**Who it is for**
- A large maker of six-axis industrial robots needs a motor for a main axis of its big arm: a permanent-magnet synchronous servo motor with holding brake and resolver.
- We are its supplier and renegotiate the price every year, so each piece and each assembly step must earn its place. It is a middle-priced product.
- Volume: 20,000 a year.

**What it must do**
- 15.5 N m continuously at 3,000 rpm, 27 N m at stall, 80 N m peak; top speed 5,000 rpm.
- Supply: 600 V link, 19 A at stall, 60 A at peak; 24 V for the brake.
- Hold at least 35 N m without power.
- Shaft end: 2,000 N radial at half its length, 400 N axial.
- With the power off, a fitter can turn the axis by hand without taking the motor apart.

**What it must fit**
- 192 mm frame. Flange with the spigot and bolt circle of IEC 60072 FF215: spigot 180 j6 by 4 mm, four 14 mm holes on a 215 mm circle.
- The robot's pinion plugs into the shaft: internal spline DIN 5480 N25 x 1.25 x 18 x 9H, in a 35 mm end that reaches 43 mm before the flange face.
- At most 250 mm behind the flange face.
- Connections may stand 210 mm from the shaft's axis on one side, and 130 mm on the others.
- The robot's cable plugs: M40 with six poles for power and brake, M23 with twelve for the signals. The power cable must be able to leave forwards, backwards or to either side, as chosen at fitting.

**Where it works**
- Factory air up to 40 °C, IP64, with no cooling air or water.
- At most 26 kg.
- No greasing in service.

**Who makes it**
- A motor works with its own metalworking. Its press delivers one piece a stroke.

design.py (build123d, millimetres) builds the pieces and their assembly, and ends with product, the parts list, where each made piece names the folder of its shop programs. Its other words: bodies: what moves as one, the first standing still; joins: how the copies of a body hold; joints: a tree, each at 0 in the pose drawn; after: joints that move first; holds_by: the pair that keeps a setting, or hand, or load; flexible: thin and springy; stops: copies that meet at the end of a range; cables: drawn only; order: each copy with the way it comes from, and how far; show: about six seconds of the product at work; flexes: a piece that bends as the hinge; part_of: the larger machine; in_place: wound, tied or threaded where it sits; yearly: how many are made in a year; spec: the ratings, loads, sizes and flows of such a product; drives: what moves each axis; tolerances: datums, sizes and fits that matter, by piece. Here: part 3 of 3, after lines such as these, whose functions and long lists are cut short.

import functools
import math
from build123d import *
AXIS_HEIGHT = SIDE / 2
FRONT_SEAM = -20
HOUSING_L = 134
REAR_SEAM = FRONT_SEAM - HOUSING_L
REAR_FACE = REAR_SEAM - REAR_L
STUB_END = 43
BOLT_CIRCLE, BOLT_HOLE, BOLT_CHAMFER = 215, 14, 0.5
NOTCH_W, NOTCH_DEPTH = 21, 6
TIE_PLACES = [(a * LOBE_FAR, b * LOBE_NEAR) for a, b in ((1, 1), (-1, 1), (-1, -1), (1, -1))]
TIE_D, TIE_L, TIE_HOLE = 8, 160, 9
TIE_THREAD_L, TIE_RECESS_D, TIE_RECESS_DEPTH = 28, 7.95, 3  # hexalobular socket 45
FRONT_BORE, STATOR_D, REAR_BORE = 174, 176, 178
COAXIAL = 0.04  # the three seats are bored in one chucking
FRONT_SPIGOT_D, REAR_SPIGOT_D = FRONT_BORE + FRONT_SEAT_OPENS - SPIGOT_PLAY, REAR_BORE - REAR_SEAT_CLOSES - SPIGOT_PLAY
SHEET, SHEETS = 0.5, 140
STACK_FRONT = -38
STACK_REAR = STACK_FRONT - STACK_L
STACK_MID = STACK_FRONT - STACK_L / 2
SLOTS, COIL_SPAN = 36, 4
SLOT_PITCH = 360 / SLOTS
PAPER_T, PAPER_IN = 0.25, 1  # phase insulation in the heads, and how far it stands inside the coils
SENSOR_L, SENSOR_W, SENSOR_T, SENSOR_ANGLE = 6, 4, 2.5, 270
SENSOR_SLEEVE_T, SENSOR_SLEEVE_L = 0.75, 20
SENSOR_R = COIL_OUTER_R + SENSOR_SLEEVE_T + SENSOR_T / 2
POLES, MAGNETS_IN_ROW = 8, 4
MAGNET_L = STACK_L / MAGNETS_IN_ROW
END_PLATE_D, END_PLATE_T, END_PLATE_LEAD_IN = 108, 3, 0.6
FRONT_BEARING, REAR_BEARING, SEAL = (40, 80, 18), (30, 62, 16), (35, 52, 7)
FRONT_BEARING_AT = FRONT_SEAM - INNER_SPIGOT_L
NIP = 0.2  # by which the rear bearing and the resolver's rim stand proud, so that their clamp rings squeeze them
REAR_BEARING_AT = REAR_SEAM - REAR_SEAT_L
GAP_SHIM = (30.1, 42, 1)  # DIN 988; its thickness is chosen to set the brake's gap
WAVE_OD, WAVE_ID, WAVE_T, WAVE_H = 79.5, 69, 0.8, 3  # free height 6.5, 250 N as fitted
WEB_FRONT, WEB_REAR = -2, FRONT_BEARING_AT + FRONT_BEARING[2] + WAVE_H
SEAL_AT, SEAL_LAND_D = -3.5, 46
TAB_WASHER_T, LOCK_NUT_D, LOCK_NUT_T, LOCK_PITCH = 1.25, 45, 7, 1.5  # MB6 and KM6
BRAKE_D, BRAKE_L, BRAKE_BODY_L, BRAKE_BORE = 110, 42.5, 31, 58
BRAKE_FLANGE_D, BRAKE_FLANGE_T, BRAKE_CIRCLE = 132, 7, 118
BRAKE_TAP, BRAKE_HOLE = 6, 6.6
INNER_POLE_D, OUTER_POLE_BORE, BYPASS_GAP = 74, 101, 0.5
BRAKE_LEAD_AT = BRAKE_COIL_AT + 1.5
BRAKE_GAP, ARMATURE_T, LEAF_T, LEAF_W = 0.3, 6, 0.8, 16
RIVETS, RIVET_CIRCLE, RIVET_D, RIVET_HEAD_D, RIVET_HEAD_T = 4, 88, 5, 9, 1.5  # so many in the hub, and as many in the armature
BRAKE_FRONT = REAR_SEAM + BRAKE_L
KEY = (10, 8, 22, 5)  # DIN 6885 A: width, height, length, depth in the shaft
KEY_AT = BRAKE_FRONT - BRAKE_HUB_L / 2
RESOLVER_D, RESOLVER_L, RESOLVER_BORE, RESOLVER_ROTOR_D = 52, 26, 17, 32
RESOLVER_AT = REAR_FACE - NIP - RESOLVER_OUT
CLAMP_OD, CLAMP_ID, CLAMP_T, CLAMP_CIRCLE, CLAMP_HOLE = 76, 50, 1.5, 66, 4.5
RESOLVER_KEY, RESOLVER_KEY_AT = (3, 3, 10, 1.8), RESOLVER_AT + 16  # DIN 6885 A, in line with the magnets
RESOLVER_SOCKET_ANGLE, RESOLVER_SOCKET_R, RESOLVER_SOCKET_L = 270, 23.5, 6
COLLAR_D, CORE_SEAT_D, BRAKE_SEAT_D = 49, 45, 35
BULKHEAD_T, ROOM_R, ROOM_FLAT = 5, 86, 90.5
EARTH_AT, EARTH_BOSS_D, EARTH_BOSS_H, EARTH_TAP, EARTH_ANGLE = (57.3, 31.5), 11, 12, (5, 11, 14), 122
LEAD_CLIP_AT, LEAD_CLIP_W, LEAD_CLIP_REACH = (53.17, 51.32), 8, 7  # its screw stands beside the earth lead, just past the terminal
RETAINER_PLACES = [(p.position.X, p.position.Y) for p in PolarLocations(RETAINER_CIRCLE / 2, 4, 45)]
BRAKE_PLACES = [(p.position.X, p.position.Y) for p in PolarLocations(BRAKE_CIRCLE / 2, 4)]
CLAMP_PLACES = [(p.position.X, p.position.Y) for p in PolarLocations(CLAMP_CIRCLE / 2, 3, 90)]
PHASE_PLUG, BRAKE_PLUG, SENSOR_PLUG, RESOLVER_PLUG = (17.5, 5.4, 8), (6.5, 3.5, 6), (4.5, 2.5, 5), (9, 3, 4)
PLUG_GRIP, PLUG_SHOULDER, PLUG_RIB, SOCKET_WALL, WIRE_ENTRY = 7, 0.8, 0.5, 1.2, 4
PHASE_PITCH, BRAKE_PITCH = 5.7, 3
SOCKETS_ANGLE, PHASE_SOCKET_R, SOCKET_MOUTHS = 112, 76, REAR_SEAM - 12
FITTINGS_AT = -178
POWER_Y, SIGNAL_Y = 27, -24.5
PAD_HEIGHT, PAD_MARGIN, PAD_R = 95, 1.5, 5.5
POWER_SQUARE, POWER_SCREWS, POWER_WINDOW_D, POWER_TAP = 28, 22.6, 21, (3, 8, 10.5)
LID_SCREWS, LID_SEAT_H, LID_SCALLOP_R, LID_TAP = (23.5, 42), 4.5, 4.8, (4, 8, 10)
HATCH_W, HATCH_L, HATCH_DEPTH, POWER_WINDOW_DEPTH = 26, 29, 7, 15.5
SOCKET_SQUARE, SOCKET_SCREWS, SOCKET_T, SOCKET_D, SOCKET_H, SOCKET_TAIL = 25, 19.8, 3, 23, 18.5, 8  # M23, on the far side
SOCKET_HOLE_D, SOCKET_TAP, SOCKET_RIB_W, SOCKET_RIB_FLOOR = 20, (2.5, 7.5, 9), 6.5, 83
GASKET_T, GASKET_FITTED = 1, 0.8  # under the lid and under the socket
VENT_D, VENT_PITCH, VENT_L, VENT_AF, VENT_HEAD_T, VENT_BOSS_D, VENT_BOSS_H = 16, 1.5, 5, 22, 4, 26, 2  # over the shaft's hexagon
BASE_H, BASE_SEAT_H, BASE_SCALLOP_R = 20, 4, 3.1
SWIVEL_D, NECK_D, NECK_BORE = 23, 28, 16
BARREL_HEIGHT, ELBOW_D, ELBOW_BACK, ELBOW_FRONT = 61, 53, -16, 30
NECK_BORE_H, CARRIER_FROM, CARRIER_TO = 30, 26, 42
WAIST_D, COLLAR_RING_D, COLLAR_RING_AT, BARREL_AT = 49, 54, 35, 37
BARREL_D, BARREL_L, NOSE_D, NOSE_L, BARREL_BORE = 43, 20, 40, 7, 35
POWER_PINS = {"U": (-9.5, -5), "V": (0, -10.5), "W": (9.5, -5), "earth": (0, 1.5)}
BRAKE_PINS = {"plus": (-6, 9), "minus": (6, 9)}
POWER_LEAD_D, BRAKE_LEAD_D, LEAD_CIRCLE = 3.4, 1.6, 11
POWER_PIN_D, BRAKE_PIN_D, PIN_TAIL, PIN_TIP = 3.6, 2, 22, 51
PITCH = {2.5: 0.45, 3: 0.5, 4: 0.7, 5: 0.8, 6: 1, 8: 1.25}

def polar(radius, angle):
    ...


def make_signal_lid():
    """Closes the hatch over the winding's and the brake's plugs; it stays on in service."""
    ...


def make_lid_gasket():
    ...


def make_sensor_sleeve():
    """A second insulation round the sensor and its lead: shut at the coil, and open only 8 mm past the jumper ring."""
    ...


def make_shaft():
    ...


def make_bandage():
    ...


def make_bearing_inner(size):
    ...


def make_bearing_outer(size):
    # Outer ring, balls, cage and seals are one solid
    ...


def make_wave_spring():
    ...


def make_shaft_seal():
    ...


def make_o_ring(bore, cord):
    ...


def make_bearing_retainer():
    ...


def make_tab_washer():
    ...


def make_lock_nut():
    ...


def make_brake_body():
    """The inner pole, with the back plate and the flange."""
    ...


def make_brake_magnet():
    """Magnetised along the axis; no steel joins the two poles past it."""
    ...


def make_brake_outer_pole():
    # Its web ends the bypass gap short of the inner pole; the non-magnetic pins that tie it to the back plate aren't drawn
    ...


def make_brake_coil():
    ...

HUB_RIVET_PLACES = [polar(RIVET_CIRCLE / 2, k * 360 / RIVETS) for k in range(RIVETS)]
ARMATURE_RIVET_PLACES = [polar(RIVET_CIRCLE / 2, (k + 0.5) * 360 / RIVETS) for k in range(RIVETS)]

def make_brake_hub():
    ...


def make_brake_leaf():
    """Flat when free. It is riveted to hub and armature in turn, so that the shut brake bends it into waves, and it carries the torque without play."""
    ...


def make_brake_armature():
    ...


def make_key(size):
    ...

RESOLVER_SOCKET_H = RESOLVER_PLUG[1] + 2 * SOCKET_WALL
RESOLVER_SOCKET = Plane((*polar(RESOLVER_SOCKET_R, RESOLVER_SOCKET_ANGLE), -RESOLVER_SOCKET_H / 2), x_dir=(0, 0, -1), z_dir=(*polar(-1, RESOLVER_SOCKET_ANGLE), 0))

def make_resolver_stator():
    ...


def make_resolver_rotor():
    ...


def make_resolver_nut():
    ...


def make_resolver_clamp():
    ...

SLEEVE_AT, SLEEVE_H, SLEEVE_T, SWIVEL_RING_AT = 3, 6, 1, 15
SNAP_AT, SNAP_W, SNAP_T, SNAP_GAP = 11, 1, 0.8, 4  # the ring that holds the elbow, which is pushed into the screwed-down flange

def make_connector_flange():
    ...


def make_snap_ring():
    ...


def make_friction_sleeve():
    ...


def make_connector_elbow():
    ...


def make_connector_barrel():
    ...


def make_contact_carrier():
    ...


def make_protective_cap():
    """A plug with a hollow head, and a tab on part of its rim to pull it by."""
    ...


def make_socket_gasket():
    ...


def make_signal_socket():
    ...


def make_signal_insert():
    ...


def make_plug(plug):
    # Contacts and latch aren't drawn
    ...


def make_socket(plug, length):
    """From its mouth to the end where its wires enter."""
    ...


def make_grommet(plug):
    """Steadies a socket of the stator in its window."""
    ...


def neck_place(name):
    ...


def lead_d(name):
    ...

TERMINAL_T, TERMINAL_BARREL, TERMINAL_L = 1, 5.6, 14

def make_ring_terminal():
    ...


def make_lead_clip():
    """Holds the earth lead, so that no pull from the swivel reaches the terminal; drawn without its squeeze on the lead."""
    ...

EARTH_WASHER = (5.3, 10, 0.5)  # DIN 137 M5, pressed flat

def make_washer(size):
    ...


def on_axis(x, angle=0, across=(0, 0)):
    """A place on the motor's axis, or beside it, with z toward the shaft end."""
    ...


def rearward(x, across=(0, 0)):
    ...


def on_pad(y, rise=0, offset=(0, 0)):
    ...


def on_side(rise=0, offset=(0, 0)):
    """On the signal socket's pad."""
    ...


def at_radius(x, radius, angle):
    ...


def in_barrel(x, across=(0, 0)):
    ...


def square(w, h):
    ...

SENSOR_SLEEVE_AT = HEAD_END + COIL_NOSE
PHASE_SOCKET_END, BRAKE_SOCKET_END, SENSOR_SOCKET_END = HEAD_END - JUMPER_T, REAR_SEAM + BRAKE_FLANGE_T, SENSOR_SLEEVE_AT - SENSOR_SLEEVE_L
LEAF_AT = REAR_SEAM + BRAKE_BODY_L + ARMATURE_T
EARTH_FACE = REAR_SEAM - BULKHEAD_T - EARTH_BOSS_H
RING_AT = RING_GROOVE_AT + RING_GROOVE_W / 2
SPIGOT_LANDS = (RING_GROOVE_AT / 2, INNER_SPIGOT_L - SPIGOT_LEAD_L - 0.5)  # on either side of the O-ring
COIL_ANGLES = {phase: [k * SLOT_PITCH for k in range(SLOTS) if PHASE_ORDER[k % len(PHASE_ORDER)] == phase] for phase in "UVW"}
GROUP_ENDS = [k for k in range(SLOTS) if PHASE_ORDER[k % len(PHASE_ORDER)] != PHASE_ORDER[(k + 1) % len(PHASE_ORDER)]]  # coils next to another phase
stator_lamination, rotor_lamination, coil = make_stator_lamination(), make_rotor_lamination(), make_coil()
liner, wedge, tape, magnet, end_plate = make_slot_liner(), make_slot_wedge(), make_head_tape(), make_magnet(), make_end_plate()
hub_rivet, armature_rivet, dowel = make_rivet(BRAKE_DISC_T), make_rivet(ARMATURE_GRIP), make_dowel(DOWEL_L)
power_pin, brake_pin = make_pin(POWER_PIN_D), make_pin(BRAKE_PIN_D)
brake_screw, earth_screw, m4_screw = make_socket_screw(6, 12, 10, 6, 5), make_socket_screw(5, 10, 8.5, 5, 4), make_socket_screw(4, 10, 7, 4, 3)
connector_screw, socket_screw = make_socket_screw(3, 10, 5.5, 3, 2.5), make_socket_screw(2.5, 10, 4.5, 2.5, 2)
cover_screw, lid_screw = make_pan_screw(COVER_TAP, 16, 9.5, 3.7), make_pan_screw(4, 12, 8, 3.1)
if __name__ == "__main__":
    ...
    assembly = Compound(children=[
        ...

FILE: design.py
        at_radius(SENSOR_SLEEVE_AT, SENSOR_R, SENSOR_ANGLE) * make_sensor_sleeve(),  # Sensor sleeve-1
        at_radius(SOCKET_MOUTHS, SENSOR_R, SENSOR_ANGLE) * make_socket(SENSOR_PLUG, SENSOR_SOCKET_END - SOCKET_MOUTHS),  # Sensor socket-1
        at_radius(SOCKET_MOUTHS, SENSOR_R, SENSOR_ANGLE) * make_plug(SENSOR_PLUG),  # Sensor plug-1
        at_radius(SOCKET_MOUTHS, PHASE_SOCKET_R, SOCKETS_ANGLE) * make_socket(PHASE_PLUG, PHASE_SOCKET_END - SOCKET_MOUTHS),  # Phase socket-1
        at_radius(SOCKET_MOUTHS, PHASE_SOCKET_R, SOCKETS_ANGLE) * make_plug(PHASE_PLUG),  # Phase plug-1
        on_axis(0) * make_shaft(),  # Shaft-1
        *[on_axis(x) * end_plate for x in (STACK_FRONT, STACK_REAR - END_PLATE_T)],  # End plate
        *[on_axis(STACK_FRONT - SHEET * (k + 1)) * rotor_lamination for k in range(SHEETS)],  # Rotor lamination
        *[on_axis(STACK_FRONT - MAGNET_L * (k + 1), pole * 360 / POLES) * magnet for k in range(MAGNETS_IN_ROW) for pole in range(POLES)],  # Magnet
        on_axis(STACK_REAR) * make_bandage(),  # Bandage-1
        on_axis(FRONT_BEARING_AT) * make_bearing_inner(FRONT_BEARING),  # Front bearing inner-1
        on_axis(FRONT_BEARING_AT) * make_bearing_outer(FRONT_BEARING),  # Front bearing outer-1
        on_axis(WEB_REAR - WAVE_H) * make_wave_spring(),  # Wave spring-1
        on_axis(SEAL_AT) * make_shaft_seal(),  # Shaft seal-1
        on_axis(REAR_BEARING_AT) * make_bearing_inner(REAR_BEARING),  # Rear bearing inner-1
        on_axis(REAR_BEARING_AT) * make_bearing_outer(REAR_BEARING),  # Rear bearing outer-1
        on_axis(REAR_SEAM + NIP) * make_washer(GAP_SHIM),  # Gap shim-1
        on_axis(REAR_SEAM + NIP) * make_bearing_retainer(),  # Bearing retainer-1
        *[rearward(REAR_SEAM - BULKHEAD_T, p) * m4_screw for p in RETAINER_PLACES],  # Retainer screw
        on_axis(REAR_BEARING_AT - TAB_WASHER_T) * make_tab_washer(),  # Tab washer-1
        on_axis(REAR_BEARING_AT - TAB_WASHER_T - LOCK_NUT_T) * make_lock_nut(),  # Lock nut-1
        on_axis(REAR_SEAM) * make_brake_body(),  # Brake body-1
        on_axis(REAR_SEAM) * make_brake_magnet(),  # Brake magnet-1
        on_axis(REAR_SEAM) * make_brake_outer_pole(),  # Brake outer pole-1
        on_axis(REAR_SEAM) * make_brake_coil(),  # Brake coil-1
        at_radius(SOCKET_MOUTHS, BRAKE_CIRCLE / 2, SOCKETS_ANGLE) * make_socket(BRAKE_PLUG, BRAKE_SOCKET_END - SOCKET_MOUTHS),  # Brake socket-1
        at_radius(SOCKET_MOUTHS, BRAKE_CIRCLE / 2, SOCKETS_ANGLE) * make_plug(BRAKE_PLUG),  # Brake plug-1
        on_axis(REAR_SEAM + BRAKE_BODY_L) * make_brake_armature(),  # Brake armature-1
        on_axis(LEAF_AT) * make_brake_leaf(),  # Brake leaf spring-1
        *[rearward(LEAF_AT + BRAKE_GAP, p) * hub_rivet for p in HUB_RIVET_PLACES],  # Hub rivet
        *[on_axis(LEAF_AT + LEAF_T, 0, p) * armature_rivet for p in ARMATURE_RIVET_PLACES],  # Armature rivet
        on_axis(BRAKE_FRONT) * make_brake_hub(),  # Brake hub-1
        *[rearward(REAR_SEAM - BULKHEAD_T, p) * brake_screw for p in BRAKE_PLACES],  # Brake screw
        Location((KEY_AT, 0, AXIS_HEIGHT + BRAKE_SEAT_D / 2 - KEY[3])) * make_key(KEY),  # Key-1
        Location((RESOLVER_KEY_AT, 0, AXIS_HEIGHT + RESOLVER_BORE / 2 - RESOLVER_KEY[3])) * make_key(RESOLVER_KEY),  # Resolver key-1
        on_axis(RESOLVER_AT) * make_resolver_rotor(),  # Resolver rotor-1
        on_axis(RESOLVER_AT) * make_resolver_stator(),  # Resolver stator-1
        on_axis(RESOLVER_AT) * RESOLVER_SOCKET.location * make_plug(RESOLVER_PLUG),  # Resolver plug-1
        rearward(RESOLVER_AT) * make_resolver_nut(),  # Resolver nut-1
        on_axis(REAR_FACE - NIP - CLAMP_T) * make_resolver_clamp(),  # Resolver clamp-1
        *[rearward(REAR_FACE - NIP - CLAMP_T, p) * m4_screw for p in CLAMP_PLACES],  # Clamp screw
        at_radius(REAR_SEAM - BULKHEAD_T, PHASE_SOCKET_R, SOCKETS_ANGLE) * make_grommet(PHASE_PLUG),  # Lead grommet-1
        at_radius(REAR_SEAM - BULKHEAD_T, SENSOR_R, SENSOR_ANGLE) * make_grommet(SENSOR_PLUG),  # Sensor grommet-1
        on_axis(EARTH_FACE, EARTH_ANGLE, EARTH_AT) * Rot(180, 0, 0) * make_ring_terminal(),  # Earth terminal-1
        rearward(EARTH_FACE - TERMINAL_T, EARTH_AT) * make_washer(EARTH_WASHER),  # Earth washer-1
        rearward(EARTH_FACE - TERMINAL_T - EARTH_WASHER[2], EARTH_AT) * earth_screw,  # Earth screw-1
        on_axis(EARTH_FACE, EARTH_ANGLE, LEAD_CLIP_AT) * Rot(180, 0, 0) * make_lead_clip(),  # Lead clip-1
        rearward(EARTH_FACE - 2 * TERMINAL_T, LEAD_CLIP_AT) * m4_screw,  # Lead clip screw-1
        on_pad(POWER_Y) * make_connector_flange(),  # Connector flange-1
        on_pad(POWER_Y, 0.4) * make_o_ring(22, 1.5),  # Connector O-ring-1
        on_pad(POWER_Y, SLEEVE_AT) * make_friction_sleeve(),  # Friction sleeve-1
        on_pad(POWER_Y, SWIVEL_RING_AT) * make_o_ring(SWIVEL_D - 2.4, 1.5),  # Swivel O-ring-1
        on_pad(POWER_Y, SNAP_AT) * make_snap_ring(),  # Snap ring-1
        on_pad(POWER_Y) * make_connector_elbow(),  # Connector elbow-1
        in_barrel(BARREL_AT) * make_connector_barrel(),  # Connector barrel-1
        in_barrel(CARRIER_FROM) * make_contact_carrier(),  # Contact carrier-1
        *[in_barrel(PIN_TAIL, p) * power_pin for p in POWER_PINS.values()],  # Power pin
        *[in_barrel(PIN_TAIL, p) * brake_pin for p in BRAKE_PINS.values()],  # Brake pin
        in_barrel(BARREL_AT + BARREL_L) * make_protective_cap(),  # Protective cap-1
        *[on_pad(POWER_Y, BASE_SEAT_H, p) * connector_screw for p in square(POWER_SCREWS, POWER_SCREWS)],  # Connector screw
        on_side() * make_socket_gasket(),  # Socket gasket-1
        on_side(GASKET_FITTED) * make_signal_socket(),  # Signal socket-1
        on_side(GASKET_FITTED) * make_signal_insert(),  # Signal insert-1
        *[on_side(GASKET_FITTED + SOCKET_T, p) * socket_screw for p in square(SOCKET_SCREWS, SOCKET_SCREWS)],  # Socket screw
        on_pad(SIGNAL_Y) * make_lid_gasket(),  # Lid gasket-1
        on_pad(SIGNAL_Y, GASKET_FITTED) * make_signal_lid(),  # Signal lid-1
        *[on_pad(SIGNAL_Y, GASKET_FITTED + LID_SEAT_H, p) * lid_screw for p in square(*LID_SCREWS)],  # Lid screw
    ])


def copies(name, count):
    return [f"{name}-{k + 1}" for k in range(count)]


def thread(male, d, start, end, pitch=None):
    return {"male": male, "d": d, "pitch": pitch or PITCH[d], "from": list(start), "to": list(end)}


def through_threads(places, d, z0, z1):
    return [thread(False, d, (*p, z0), (*p, z1)) for p in places]


def put(names, way, travel):
    return {"put": [names] if isinstance(names, str) else names, "from": way, "travel": travel}


def lead(d, finish, *points):
    return {"d": d, "finish": finish, "through": [[body, list(at), list(way)] for body, at, way in points]}


def inside(x, across):
    """A point at that station."""
    return x, across[0], AXIS_HEIGHT + across[1]


FORWARD, BACK, UP, DOWN, FAR = (1, 0, 0), (-1, 0, 0), (0, 0, 1), (0, 0, -1), (0, 1, 0)
PAINT = "#4b4c4f paint"
STATOR_STACK, ROTOR_STACK = copies("Stator lamination", SHEETS), copies("Rotor lamination", SHEETS)
LINERS, WEDGES, MAGNETS = copies("Slot liner", SLOTS), copies("Slot wedge", SLOTS), copies("Magnet", POLES * MAGNETS_IN_ROW)
COIL_AT = {round(a / SLOT_PITCH): f"Coil {phase}-{k + 1}" for phase in "UVW" for k, a in enumerate(COIL_ANGLES[phase])}
COILS = list(COIL_AT.values())
FRONT_PAPERS, REAR_PAPERS = copies("Front phase paper", len(GROUP_ENDS)), copies("Rear phase paper", len(GROUP_ENDS))
HUB_RIVETS, ARMATURE_RIVETS = copies("Hub rivet", RIVETS), copies("Armature rivet", RIVETS)
PINS = copies("Power pin", len(POWER_PINS)) + copies("Brake pin", len(BRAKE_PINS))
FRONT_BEARING_NAME = "deep-groove ball bearing 6208-2RS C3, 40 x 80 x 18, fluororubber lips, polyurea grease for 150 C"
REAR_BEARING_NAME = "deep-groove ball bearing 6206-2RS C3, 30 x 62 x 16, fluororubber lips, polyurea grease for 150 C"
BRAKE_NAME = "permanent-magnet holding brake 43 N m, 24 V 20 W, 110 x 42.5, bore 35"
RESOLVER_NAME = "frameless resolver size 21, 2 poles, 7 V 10 kHz, 52 x 26, bore 17"
CONNECTOR_NAME = "angled swivel power connector M40 with push-in elbow, 6 pins, 630 V 75 A, IP67"
SOCKET_NAME = "flange signal connector M23, 12 pins, 160 V 7 A, IP67"
PAD_Z = AXIS_HEIGHT + PAD_HEIGHT


def coil_entry(phase):
    return {"bought": f"enamelled copper winding wire 1.0 mm, class F, wound two in hand as a 16-turn coil of phase {phase}", "material": "copper", "finish": "copper", "grams": 67}


def housing_entry(name, grams):
    return {"bought": name, "material": "PBT-GF30 V0, tinned contacts", "finish": "white plastic", "grams": grams}


def paper_entry(grams):
    return {"bought": f"phase insulation, aramid paper {PAPER_T} mm", "material": "aramid paper", "finish": "#efe8d0 plastic", "grams": grams, "flexible": True}


def power_lead(name, finish, *start):
    """From its start through the connector's neck to its pin; the length in the neck takes up the swivel's twist."""
    (u, v), pin = neck_place(name), {**POWER_PINS, **BRAKE_PINS}[name]
    x, y = FITTINGS_AT + u, POWER_Y + v
    return lead(lead_d(name), finish, *start, ("frame", (x, y, PAD_Z - POWER_WINDOW_DEPTH), UP), ("frame", (x, y, PAD_Z), UP), ("swivel", (x, y, PAD_Z + NECK_BORE_H), UP),
                ("swivel", (FITTINGS_AT + PIN_TAIL, POWER_Y + pin[0], PAD_Z + BARREL_HEIGHT + pin[1]), FORWARD))


def beside(radius, off):
    """A place at that radius, so far to the side of the line on which the phase and brake sockets lie."""
    return [a + b for a, b in zip(polar(radius, SOCKETS_ANGLE), polar(off, SOCKETS_ANGLE + 90))]


def pigtail(name, finish, radius, off, loop, height):
    """From a plug, in a loop that stands so far behind it and so high above the axis, to the power connector."""
    start = beside(radius, off)
    return power_lead(name, finish, ("frame", inside(PLUG_BACKS, start), BACK), ("frame", inside(PLUG_BACKS - loop, (start[0] + loop, height)), FAR))

def phase_tail(finish, off):
    """From the jumper ring into the phase socket."""
    at = beside(PHASE_SOCKET_R - 0.9, off)
    return lead(POWER_LEAD_D, finish, ("frame", inside(PHASE_SOCKET_END, at), BACK), ("frame", inside(PHASE_SOCKET_END - WIRE_ENTRY, at), BACK))


def brake_tail(finish, off):
    """From the brake's coil, through the outer pole, into its socket."""
    out, x, r, bend = (0, *polar(1, SOCKETS_ANGLE)), REAR_SEAM + BRAKE_LEAD_AT, BRAKE_CIRCLE / 2, 5.5
    return lead(BRAKE_LEAD_D, finish, ("frame", inside(x, beside(OUTER_POLE_BORE / 2, off)), out), ("frame", inside(x, beside(r - bend, off)), out),
                ("frame", inside(x - bend, beside(r, off)), BACK), ("frame", inside(BRAKE_SOCKET_END - WIRE_ENTRY, beside(r, off)), BACK))


PLUG_BACKS = SOCKET_MOUTHS - PLUG_GRIP
EARTH_WAY = polar(1, EARTH_ANGLE)
EARTH_END = [c + TERMINAL_L * w for c, w in zip(EARTH_AT, EARTH_WAY)]
CLIP_END = [c + (LEAD_CLIP_W + 2) * w for c, w in zip(EARTH_END, EARTH_WAY)]  # up to here the earth lead runs straight
SOCKET_FOOT = PAD_HEIGHT + GASKET_FITTED - SOCKET_TAIL
RESOLVER_WAY, RESOLVER_LEAD_AT = (0, *polar(1, RESOLVER_SOCKET_ANGLE)), RESOLVER_AT - RESOLVER_SOCKET_H / 2
SENSOR_PLACE = polar(SENSOR_R, SENSOR_ANGLE)

product = {
    "name": "Servo motor for a robot's main axis, 192 mm frame, with brake and resolver",
    "yearly": 20000,
    "pieces": {
        "Housing": {"folder": "housing", "material": "aluminium 6063-T6", "finish": PAINT},
        "Front shield": {"folder": "front_shield", "material": "aluminium A380", "finish": PAINT,
                         "threads": through_threads(TIE_PLACES, TIE_D, FRONT_SEAM, -NOTCH_DEPTH)},
        "Rear shield": {"folder": "rear_shield", "material": "aluminium A380", "finish": PAINT},
        "Rear cover": {"folder": "rear_cover", "material": "aluminium A380", "finish": PAINT},
        "Signal lid": {"folder": "signal_lid", "material": "aluminium A380", "finish": PAINT},
        "Cover gasket": {"folder": "cover_gasket", "material": "foam", "finish": "black rubber"},  # closed-cell EPDM sponge
        "Lid gasket": {"folder": "lid_gasket", "material": "rubber FKM", "finish": "black rubber"},
        "Stator lamination": {"folder": "stator_lamination", "material": "electrical steel M400-50A", "finish": "steel"},
        "Rotor lamination": {"folder": "rotor_lamination", "material": "electrical steel M400-50A", "finish": "steel"},
        "End plate": {"folder": "end_plate", "material": "aluminium 5052-H32", "finish": "aluminium"},
        "Shaft": {"folder": "shaft", "material": "alloy steel 42CrMo4", "finish": "bright steel"},
        "Bearing retainer": {"folder": "bearing_retainer", "material": "mild steel S235", "finish": "zinc steel"},
        "Resolver clamp": {"folder": "resolver_clamp", "material": "steel DC01", "finish": "zinc steel"},
        "Protective cap": {"folder": "protective_cap", "material": "LDPE", "finish": "#c8504f plastic", "flexible": True},
        "Slot liner": {"bought": "formed slot liner and layer strip, aramid paper 0.3 mm, 76 long", "material": "aramid paper", "finish": "#efe8d0 plastic", "grams": 1},
        "Slot wedge": {"bought": "slot wedge, glass-polyester profile 4.6 x 2.3, 76 long", "material": "glass-polyester", "finish": "#d9d2a8 plastic", "grams": 1.3},
        **{f"Coil {phase}": coil_entry(phase) for phase in "UVW"},
        "Front phase paper": paper_entry(0.2),
        "Rear phase paper": paper_entry(0.2),
        "Layer paper": paper_entry(1.5),
        "Head tape": {"bought": "woven glass lacing tape, 11 wide", "material": "glass fabric", "finish": "white fabric", "grams": 5},
        "Jumper ring": {"bought": "stranded copper wire 2.5 mm2 in glass sleeving, laced as coil links and star point", "material": "copper", "finish": "white fabric", "grams": 110},
        "Temperature sensor": {"bought": "silicon temperature sensor KTY84-130, sleeved", "material": "glass bead in a polyester sleeve", "finish": "white plastic", "grams": 0.3},
        "Sensor sleeve": {"bought": "resin-glass insulating sleeve, 4 kV, wall 0.75, with a sealed end", "material": "glass-epoxy", "finish": "#d8c690 plastic", "grams": 0.4},
        "Phase socket": housing_entry("keyed latching power socket, 3 poles, pitch 5.7, 630 V 26 A, 60 A for 10 s", 6),
        "Phase plug": housing_entry("keyed latching power plug, 3 poles, pitch 5.7, 630 V 26 A, 60 A for 10 s", 4),
        "Brake socket": housing_entry(BRAKE_NAME, 1.2),
        "Brake plug": housing_entry("keyed latching plug, 2 poles, pitch 3, 250 V 5 A", 0.6),
        "Sensor socket": housing_entry("keyed latching socket, 2 poles, pitch 2, 100 V 2 A", 0.7),
        "Sensor plug": housing_entry("keyed latching plug, 2 poles, pitch 2, 100 V 2 A", 0.3),
        "Resolver plug": housing_entry("keyed latching plug, 6 poles, pitch 1.25, 50 V 1 A", 0.5),
        "Magnet": {"bought": "sintered NdFeB arc magnet N38UH, R55 x R51 x 36 degrees x 17.5", "material": "neodymium magnet", "finish": "nickel", "grams": 17.5},
        "Bandage": {"bought": "resin-impregnated glass banding tape, 0.2 mm, in two layers", "material": "glass fabric", "finish": "#d8c690 plastic", "grams": 18},
        "Front bearing inner": {"bought": FRONT_BEARING_NAME, "material": "bearing steel 100Cr6", "finish": "bright steel", "grams": 110},
        "Front bearing outer": {"bought": FRONT_BEARING_NAME, "material": "bearing steel 100Cr6", "finish": "bright steel", "grams": 260},
        "Rear bearing inner": {"bought": REAR_BEARING_NAME, "material": "bearing steel 100Cr6", "finish": "bright steel", "grams": 60},
        "Rear bearing outer": {"bought": REAR_BEARING_NAME, "material": "bearing steel 100Cr6", "finish": "bright steel", "grams": 140},
        "Wave spring": {"bought": "wave spring washer for bearing 6208, 79.5 x 69 x 0.8, free height 6.5, 250 N at 3", "material": "spring steel", "finish": "bright steel", "grams": 7},
        "Shaft seal": {"bought": "rotary shaft seal 35 x 52 x 7, type A, fkm", "material": "rubber FKM", "finish": "#5a3a2a rubber", "grams": 18},
        "Front O-ring": {"bought": "ORING 171x2", "material": "rubber FKM"},
        "Rear O-ring": {"bought": "ORING 175x2", "material": "rubber FKM"},
        "Connector O-ring": {"bought": "ORING 22x1.5", "material": "rubber FKM"},
        "Swivel O-ring": {"bought": CONNECTOR_NAME, "material": "rubber FKM", "finish": "black rubber", "grams": 0.2},
        "Gap shim": {"bought": "shim ring DIN 988 30 x 42 x 1", "material": "steel", "finish": "steel", "grams": 5.3},
        "Tab washer": {"bought": "lock washer MB6, DIN 5406", "material": "steel DC01", "finish": "steel", "grams": 8},
        "Lock nut": {"bought": "slotted lock nut KM6, M30 x 1.5, DIN 981", "material": "steel C45", "finish": "steel", "grams": 43,
                     "threads": [thread(False, REAR_BEARING[0], (0, 0, 0), (0, 0, LOCK_NUT_T), LOCK_PITCH)]},
        "Brake body": {"bought": BRAKE_NAME, "material": "mild steel S235", "finish": "zinc steel", "grams": 880,
                       "threads": through_threads(BRAKE_PLACES, BRAKE_TAP, 0, BRAKE_FLANGE_T)},
        "Brake outer pole": {"bought": BRAKE_NAME, "material": "mild steel S235", "finish": "nitrided grey steel", "grams": 335},
        "Brake coil": {"bought": BRAKE_NAME, "material": "copper, potted", "finish": "copper", "grams": 280},
        "Brake magnet": {"bought": BRAKE_NAME, "material": "neodymium magnet", "finish": "nickel", "grams": 48},
        "Brake armature": {"bought": BRAKE_NAME, "material": "mild steel S235", "finish": "nitrided grey steel", "grams": 340},
        "Brake leaf spring": {"bought": BRAKE_NAME, "material": "spring steel", "finish": "blackened steel", "grams": 27, "flexible": True},
        "Hub rivet": {"bought": BRAKE_NAME, "material": "steel", "finish": "steel", "grams": 1.7},
        "Armature rivet": {"bought": BRAKE_NAME, "material": "steel", "finish": "steel", "grams": 1.8},
        "Brake hub": {"bought": BRAKE_NAME, "material": "steel C45", "finish": "steel", "grams": 530},
        "Key": {"bought": "parallel key DIN6885 A 10 x 8 x 22, steel C45", "material": "steel C45", "finish": "bright steel", "grams": 12},
        "Resolver key": {"bought": "parallel key DIN6885 A 3 x 3 x 10, steel C45", "material": "steel C45", "finish": "bright steel", "grams": 0.7},
        "Resolver stator": {"bought": RESOLVER_NAME, "material": "wound laminations in a stainless case", "finish": "stainless steel", "grams": 190},
        "Resolver rotor": {"bought": RESOLVER_NAME, "material": "wound laminations on a steel sleeve", "finish": "steel", "grams": 85},
        "Lead grommet": {"bought": "oval push-in cable grommet for a slot 22.5 x 10.5, silicone", "material": "silicone", "finish": "black rubber", "grams": 1},
        "Sensor grommet": {"bought": "oval push-in cable grommet for a slot 9.5 x 7.5, silicone", "material": "silicone", "finish": "black rubber", "grams": 0.3},
        "Earth terminal": {"bought": "crimp ring terminal M5, bare, DIN 46234, 2.5-6 mm2", "material": "copper, tinned", "finish": "tin", "grams": 1.4},
        "Connector flange": {"bought": CONNECTOR_NAME, "material": "zinc", "finish": PAINT, "grams": 34},
        "Friction sleeve": {"bought": CONNECTOR_NAME, "material": "acetal (POM)", "finish": "white plastic", "grams": 0.6},
        "Snap ring": {"bought": CONNECTOR_NAME, "material": "stainless spring steel 301", "finish": "stainless steel", "grams": 0.4, "flexible": True},
        "Connector elbow": {"bought": CONNECTOR_NAME, "material": "zinc", "finish": PAINT, "grams": 380},
        "Connector barrel": {"bought": CONNECTOR_NAME, "material": "zinc", "finish": "nickel", "grams": 50},
        "Contact carrier": {"bought": CONNECTOR_NAME, "material": "PA6-GF30 V0", "finish": "black plastic", "grams": 18},
        "Power pin": {"bought": CONNECTOR_NAME, "material": "brass", "finish": "gold", "grams": 2.6},
        "Brake pin": {"bought": CONNECTOR_NAME, "material": "brass", "finish": "gold", "grams": 0.9},
        "Signal socket": {"bought": SOCKET_NAME, "material": "zinc", "finish": "nickel", "grams": 30},
        "Socket gasket": {"bought": "flat gasket for an M23 flange connector, 25 x 25 x 1, FKM", "material": "rubber FKM", "finish": "black rubber", "grams": 0.5},
        "Signal insert": {"bought": SOCKET_NAME, "material": "PBT-GF30 V0, brass pins", "finish": "black plastic", "grams": 8},
        # The resolver's nut and all screws but the earth screw go in with thread lock, which also seals them; it isn't among the joins
        "Tie screw": {"bought": "hexalobular socket pan head screw ISO 14583 M8 x 160, class 8.8, zinc plated", "material": "bolt steel 23MnB4", "finish": "zinc steel", "grams": 70,
                      "threads": [thread(True, TIE_D, (0, 0, TIE_THREAD_L - TIE_L), (0, 0, -TIE_L))]},  # tightened to 7 kN, which the warm housing doubles
        "Shield dowel": {"bought": "ISO2338 4x10"},
        "Stator pin": {"bought": "ISO2338 4x8"},
        "Resolver nut": {"bought": "ISO4035 M16x1"},
        "Vent plug": {"bought": "screw-in pressure-compensation plug M16 x 1.5, ePTFE membrane, IP68", "material": "PA6-GF30", "finish": "black plastic", "grams": 3,
                      "threads": [thread(True, VENT_D, (0, 0, 0), (0, 0, -VENT_L), VENT_PITCH)]},
        "Vent O-ring": {"bought": "ORING 17x1.5", "material": "rubber FKM"},
        "Cover screw": {"bought": "ISO7045 M5x16", "finish": PAINT},
        "Lid screw": {"bought": "ISO7045 M4x12", "finish": "zinc steel"},
        "Retainer screw": {"bought": "ISO4762 M4x10"},
        "Earth washer": {"bought": "DIN137 M5"},
        "Earth screw": {"bought": "ISO4762 M5x10"},
        "Lead clip": {"bought": "P-shaped cable clip for a 3.4 mm lead, 8 wide, hole for M4, heat-stabilised PA66", "material": "PA66", "finish": "black plastic", "grams": 0.4},
        "Lead clip screw": {"bought": "ISO4762 M4x10"},
        "Brake screw": {"bought": "ISO4762 M6x12"},
        "Clamp screw": {"bought": "ISO4762 M4x10"},
        "Connector screw": {"bought": "ISO4762 M3x10", "finish": "blackened steel"},
        "Socket screw": {"bought": "ISO4762 M2.5x10"},
    },
    "bodies": {
        "frame": ["Housing-1"],
        "rotor": ["Shaft-1", *ROTOR_STACK, *MAGNETS, "Bandage-1", "End plate-1", "End plate-2", "Front bearing inner-1", "Rear bearing inner-1", "Tab washer-1", "Lock nut-1",
                  "Gap shim-1", "Brake hub-1", "Brake leaf spring-1", *HUB_RIVETS, "Key-1", "Resolver key-1", "Resolver rotor-1", "Resolver nut-1"],
        "armature": ["Brake armature-1", *ARMATURE_RIVETS],
        "swivel": ["Connector elbow-1", "Snap ring-1", "Swivel O-ring-1", "Connector barrel-1", "Contact carrier-1", *PINS, "Protective cap-1"],
    },
    "joins": [
        *[[a, b, "weld"] for a, b in zip(STATOR_STACK, STATOR_STACK[1:])],  # TIG seams along the grooves in the stack's back
        *[[sheet, "Housing-1", "press"] for sheet in STATOR_STACK],  # shrunk in
        *[[piece, STATOR_STACK[SHEETS // 2], "glue"] for piece in LINERS],  # the impregnating resin bonds all that lies in the slots and heads
        *[[COIL_AT[k], LINERS[(k + COIL_SPAN // 2) % SLOTS], "glue"] for k in range(SLOTS)],
        *[[COIL_AT[k], WEDGES[(k - COIL_SPAN // 2) % SLOTS], "glue"] for k in range(SLOTS)],
        *[[paper, COIL_AT[k], "glue"] for papers in (FRONT_PAPERS, REAR_PAPERS) for paper, k in zip(papers, GROUP_ENDS)],
        *[[paper, COILS[0], "glue"] for paper in copies("Layer paper", 2)],
        *[[piece, COILS[0], "tie"] for piece in ("Head tape-1", "Head tape-2")],  # each runs round all the coils
        *[["Jumper ring-1", coil_name, "glue"] for coil_name in COILS[::3]],  # its wires are also brazed to the coils' ends
        *[["Sensor sleeve-1", piece, "glue"] for piece in (COIL_AT[round(SENSOR_ANGLE / SLOT_PITCH)], "Temperature sensor-1", "Sensor socket-1")],
        ["Phase socket-1", "Jumper ring-1", "glue"],  # both sockets are laced on in a jig, and set in the resin
        *[[a, b, "weld"] for a, b in zip(ROTOR_STACK, ROTOR_STACK[1:])],  # laser seams along the pips make one packet of the sheets
        *[[piece, "Shaft-1", "press"] for piece in (*ROTOR_STACK, "End plate-1", "End plate-2", "Front bearing inner-1", "Rear bearing inner-1", "Brake hub-1", "Key-1", "Resolver key-1")],
        *[[pin, "Housing-1", "press"] for pin in ("Stator pin-1", *copies("Shield dowel", 2))],
        *[[f"{name} plug-1", f"{name} socket-1", "press"] for name in ("Phase", "Brake", "Sensor")],
        ["Resolver plug-1", "Resolver stator-1", "press"],
        *[[magnet_name, ROTOR_STACK[round((k // POLES + 0.5) * SHEETS / MAGNETS_IN_ROW)], "glue"] for k, magnet_name in enumerate(MAGNETS)],
        *[[magnet_name, "Bandage-1", "glue"] for magnet_name in MAGNETS],
        ["Shaft seal-1", "Front shield-1", "press"],  # like the key, it is drawn without its oversize
        *[[grommet, "Rear shield-1", "press"] for grommet in ("Lead grommet-1", "Sensor grommet-1")],
        ["Protective cap-1", "Connector barrel-1", "press"],
    ],
    "joints": [
        {"name": "rotor", "type": "hinge", "on": "frame", "moves": "rotor", "at": [STACK_MID, 0, AXIS_HEIGHT], "axis": FORWARD, "after": {"brake": BRAKE_GAP}},
        # The brake's magnet pulls the armature shut; 24 V on the coil cancels the field, and the leaf spring opens it
        {"name": "brake", "type": "slide", "on": "rotor", "moves": "armature", "at": [REAR_SEAM + BRAKE_BODY_L, 0, AXIS_HEIGHT], "axis": FORWARD, "range": [0, BRAKE_GAP],
         "flexes": "Brake leaf spring-1"},
        # The stops at the ends of the swivel's 270 degrees are inside the connector and aren't drawn
        {"name": "swivel", "type": "hinge", "on": "frame", "moves": "swivel", "at": [FITTINGS_AT, POWER_Y, PAD_Z], "axis": UP, "range": [-90, 180],
         "holds_by": ["Friction sleeve-1", "Connector elbow-1"]},
    ],
    "stops": [{"joint": "brake", "at": 0, "between": ["Brake armature-1", "Brake body-1"]},
              {"joint": "brake", "at": BRAKE_GAP, "between": ["Brake armature-1", "Brake hub-1"]}],
    "drives": [{"joint": "rotor", "by": ["Coil U-1", "Magnet-1"], "rated": 15.5, "peak": 80, "speed": 18000, "brake": True}],  # rated at 3,000 rpm; 27 N m at stall
    # Supply, all from the robot's cabinet, whose stop circuit takes away the torque and the brake's 24 V:
    #   inverter, 600 V link, 19 A at stall, 60 A peak: power pins U, V, W -> three 2.5 mm2 leads -> phase plug and socket -> jumper ring -> coils, in star
    #   protective earth: middle power pin -> 2.5 mm2 lead, with 8 mm of slack in the neck (not drawn) and held by a clip -> ring terminal on its own screw in the rear shield
    #   brake output, 24 V 0.8 A: two brake pins -> two leads -> brake plug and socket -> brake coil
    #   resolver input, 7 V 10 kHz 50 mA: signal socket -> three twisted pairs (excitation, sine, cosine) -> resolver plug -> resolver stator
    #   temperature input, 2 mA: signal socket -> one pair -> sensor plug and socket -> sensor in its sleeve on the rear winding head
    # The power leads lie above the shaft and the signal leads below it. The resolver's three pairs lie as one cable, and so does the sensor's pair
    "cables": [
        pigtail("U", "red plastic", PHASE_SOCKET_R, PHASE_PITCH, 24, 62),
        pigtail("V", "black plastic", PHASE_SOCKET_R, 0, 18, 44),
        pigtail("W", "blue plastic", PHASE_SOCKET_R, -PHASE_PITCH, 16, 60),
        pigtail("plus", "red plastic", BRAKE_CIRCLE / 2, BRAKE_PITCH / 2, 20, 56),
        pigtail("minus", "blue plastic", BRAKE_CIRCLE / 2, -BRAKE_PITCH / 2, 30, 74),
        power_lead("earth", "#9fc030 plastic", *[("frame", inside(EARTH_FACE - TERMINAL_BARREL / 2, end), (0, *EARTH_WAY)) for end in (EARTH_END, CLIP_END)]),
        phase_tail("red plastic", PHASE_PITCH), phase_tail("black plastic", 0), phase_tail("blue plastic", -PHASE_PITCH),
        brake_tail("red plastic", BRAKE_PITCH / 2), brake_tail("blue plastic", -BRAKE_PITCH / 2),
        lead(3.6, "grey plastic", ("frame", inside(RESOLVER_LEAD_AT, polar(RESOLVER_SOCKET_R + PLUG_GRIP, RESOLVER_SOCKET_ANGLE)), RESOLVER_WAY),
             ("frame", inside(RESOLVER_LEAD_AT, polar(CLAMP_OD / 2 - 4, RESOLVER_SOCKET_ANGLE)), RESOLVER_WAY),
             ("frame", inside(RESOLVER_LEAD_AT + 12, polar(CLAMP_OD / 2 + 8, RESOLVER_SOCKET_ANGLE)), FORWARD),
             ("frame", inside(FITTINGS_AT - 6, (16, -46)), FAR), ("frame", inside(FITTINGS_AT - 3, (52, -22)), (0, 0.5, 0.87)),
             ("frame", inside(FITTINGS_AT, (SOCKET_RIB_FLOOR - 3, 2)), FAR), ("frame", inside(FITTINGS_AT, (SOCKET_FOOT, 2)), FAR)),
        lead(2, "white plastic", ("frame", inside(SENSOR_SLEEVE_AT - SENSOR_SLEEVE_T - SENSOR_L, SENSOR_PLACE), BACK), ("frame", inside(SENSOR_SOCKET_END - WIRE_ENTRY, SENSOR_PLACE), BACK)),
        lead(2, "white plastic", ("frame", inside(PLUG_BACKS, SENSOR_PLACE), BACK), ("frame", inside(PLUG_BACKS - 10, (10, -76)), (0, 0.9, 0.4)),
             ("frame", inside(FITTINGS_AT - 3, (60, -28)), (0, 0.4, 0.9)), ("frame", inside(FITTINGS_AT, (SOCKET_RIB_FLOOR - 3, -3)), FAR), ("frame", inside(FITTINGS_AT, (SOCKET_FOOT, -3)), FAR)),
    ],
    "order": [
        {"group": "stator", "steps": [
            *[put(sheet, BACK, 5) for sheet in STATOR_STACK],
            put(LINERS, BACK, 80),
            {"put": COILS, "in_place": "wound"},
            # The papers are laid in between the coils as these are wound
            {"put": [*FRONT_PAPERS, *REAR_PAPERS], "in_place": "threaded"}, {"put": copies("Layer paper", 2), "in_place": "threaded"},
            put(WEDGES, BACK, 100),
            {"put": ["Head tape-1", "Head tape-2", "Jumper ring-1"], "in_place": "tied"},
            put("Sensor sleeve-1", (0, *polar(1, SENSOR_ANGLE)), 10), put("Temperature sensor-1", BACK, 25), put(["Sensor socket-1", "Phase socket-1"], BACK, 10)]},
        {"group": "rotor core", "steps": [put(sheet, BACK, 5) for sheet in ROTOR_STACK]},
        {"group": "front end", "steps": [
            put("Front shield-1", FORWARD, 10), put("Front O-ring-1", BACK, 10), put("Wave spring-1", BACK, 30)]},
        {"group": "rear end", "steps": [
            put("Rear shield-1", BACK, 10), put("Rear O-ring-1", FORWARD, 10), put("Lead grommet-1", BACK, 55), put("Sensor grommet-1", BACK, 55)]},
        {"group": "rotor", "steps": [
            put("Shaft-1", FORWARD, 10), put("End plate-1", BACK, 190), put("@rotor core", BACK, 185), put("End plate-2", BACK, 115),
            *[put(magnet_name, (0, *polar(1, k * 360 / POLES)), 10) for k, magnet_name in enumerate(MAGNETS)],
            {"put": ["Bandage-1"], "in_place": "wound"},
            put(["Front bearing inner-1", "Front bearing outer-1"], FORWARD, 75),
            put("Key-1", UP, 45), put(["Brake hub-1", "Brake leaf spring-1", "Brake armature-1", *HUB_RIVETS, *ARMATURE_RIVETS], BACK, 110),
            put(["Brake body-1", "Brake magnet-1", "Brake outer pole-1", "Brake coil-1", "Brake socket-1"], BACK, 100),  # its magnet holds it on the armature
            put("Bearing retainer-1", BACK, 70), put("Gap shim-1", BACK, 70), put(["Rear bearing outer-1", "Rear bearing inner-1"], BACK, 70),
            # The nut is tightened and locked in the open, before the shield slides over it
            put("Tab washer-1", BACK, 55), put("Lock nut-1", BACK, 55), put("Resolver key-1", UP, 10),
            put("@rear end", BACK, 80), put(copies("Retainer screw", 4), BACK, 60), put(copies("Brake screw", 4), BACK, 60)]},
        # Both connectors are crimped on the bench, with their leads and plugs; the plugs pass through flange and pad
        {"group": "elbow", "steps": [
            put(["Connector elbow-1", "Swivel O-ring-1", "Snap ring-1", "Connector barrel-1", "Contact carrier-1", *PINS], UP, 15)]},
        put("Housing-1", UP, 10), put("Stator pin-1", DOWN, 15), put("Shield dowel-1", FORWARD, 10), put("Shield dowel-2", BACK, 10),
        put("@stator", BACK, 150),  # the housing is hot as the stator drops in
        put("@rotor", BACK, 210),
        put("@front end", FORWARD, 80),
        put(copies("Tie screw", 4), BACK, 210),
        put("Shaft seal-1", FORWARD, 50),
        put("Connector O-ring-1", UP, 10), put(["Connector flange-1", "Friction sleeve-1"], UP, 15), put(copies("Connector screw", 4), UP, 30), put("@elbow", UP, 25),
        put("Earth terminal-1", BACK, 45), put("Earth washer-1", BACK, 45), put("Earth screw-1", BACK, 50),
        put("Lead clip-1", BACK, 45), put("Lead clip screw-1", BACK, 50),
        put("Socket gasket-1", FAR, 10), put(["Signal socket-1", "Signal insert-1"], FAR, 15), put(copies("Socket screw", 4), FAR, 30),
        put(["Phase plug-1", "Brake plug-1", "Sensor plug-1"], BACK, 55),
        put(["Resolver rotor-1", "Resolver stator-1"], BACK, 40), put("Resolver nut-1", BACK, 15),
        # Key and tab bring the resolver near its zero. With the brake open and DC from U to V and W, the ring is turned to zero, and its screws are tightened
        put("Resolver clamp-1", BACK, 15), put("Resolver plug-1", RESOLVER_WAY, 10), put(copies("Clamp screw", 3), BACK, 20),
        put("Cover gasket-1", BACK, 15), put("Rear cover-1", BACK, 20), put(copies("Cover screw", 4), BACK, 25),
        put("Vent O-ring-1", BACK, 10), put("Vent plug-1", BACK, 15),
        put("Lid gasket-1", UP, 12), put("Signal lid-1", UP, 12), put(copies("Lid screw", 4), UP, 16),
        put("Protective cap-1", FORWARD, 10),
    ],
    "show": [{"move": {"swivel": 90}, "seconds": 1}, {"move": {"swivel": -90}, "seconds": 1}, {"move": {"swivel": 0}, "seconds": 0.6}, {"move": {"brake": BRAKE_GAP}, "seconds": 0.3},
             {"move": {"rotor": 1080}, "seconds": 2}, {"move": {"rotor": 0}, "seconds": 1.5}, {"move": {"brake": 0}, "seconds": 0.3}],
    "tolerances": {
        "Housing": {"features": [{"at": [FRONT_BORE / 2, 0, HOUSING_L - RING_AT], "size": "H6", "position": COAXIAL},
                                 {"at": [STATOR_D / 2, 0, STACK_MID - REAR_SEAM], "size": "H7", "position": COAXIAL},
                                 {"at": [REAR_BORE / 2, 0, RING_AT], "size": "H6"}]},
        "Front shield": {"features": [{"at": [FRONT_SPIGOT_D / 2, 0, FRONT_SEAM - land], "size": "js6"} for land in SPIGOT_LANDS]},
        "Rear shield": {"features": [{"at": [REAR_SPIGOT_D / 2, 0, land], "size": "js6"} for land in SPIGOT_LANDS]},
    },
    "part_of": "six-axis industrial robot",
    "spec": {"grams": 22000,
             "mates": [["Front shield-1", f"PCD {BOLT_CIRCLE}"]], "volts": 600, "watts": 4900, "ip": 64,
             "loads": [{"joint": "rotor", "newton_metres": 80}, {"on": "Shaft-1", "newtons": 2000, "way": DOWN, "at": [STUB_END / 2, 0, AXIS_HEIGHT]}]},
}
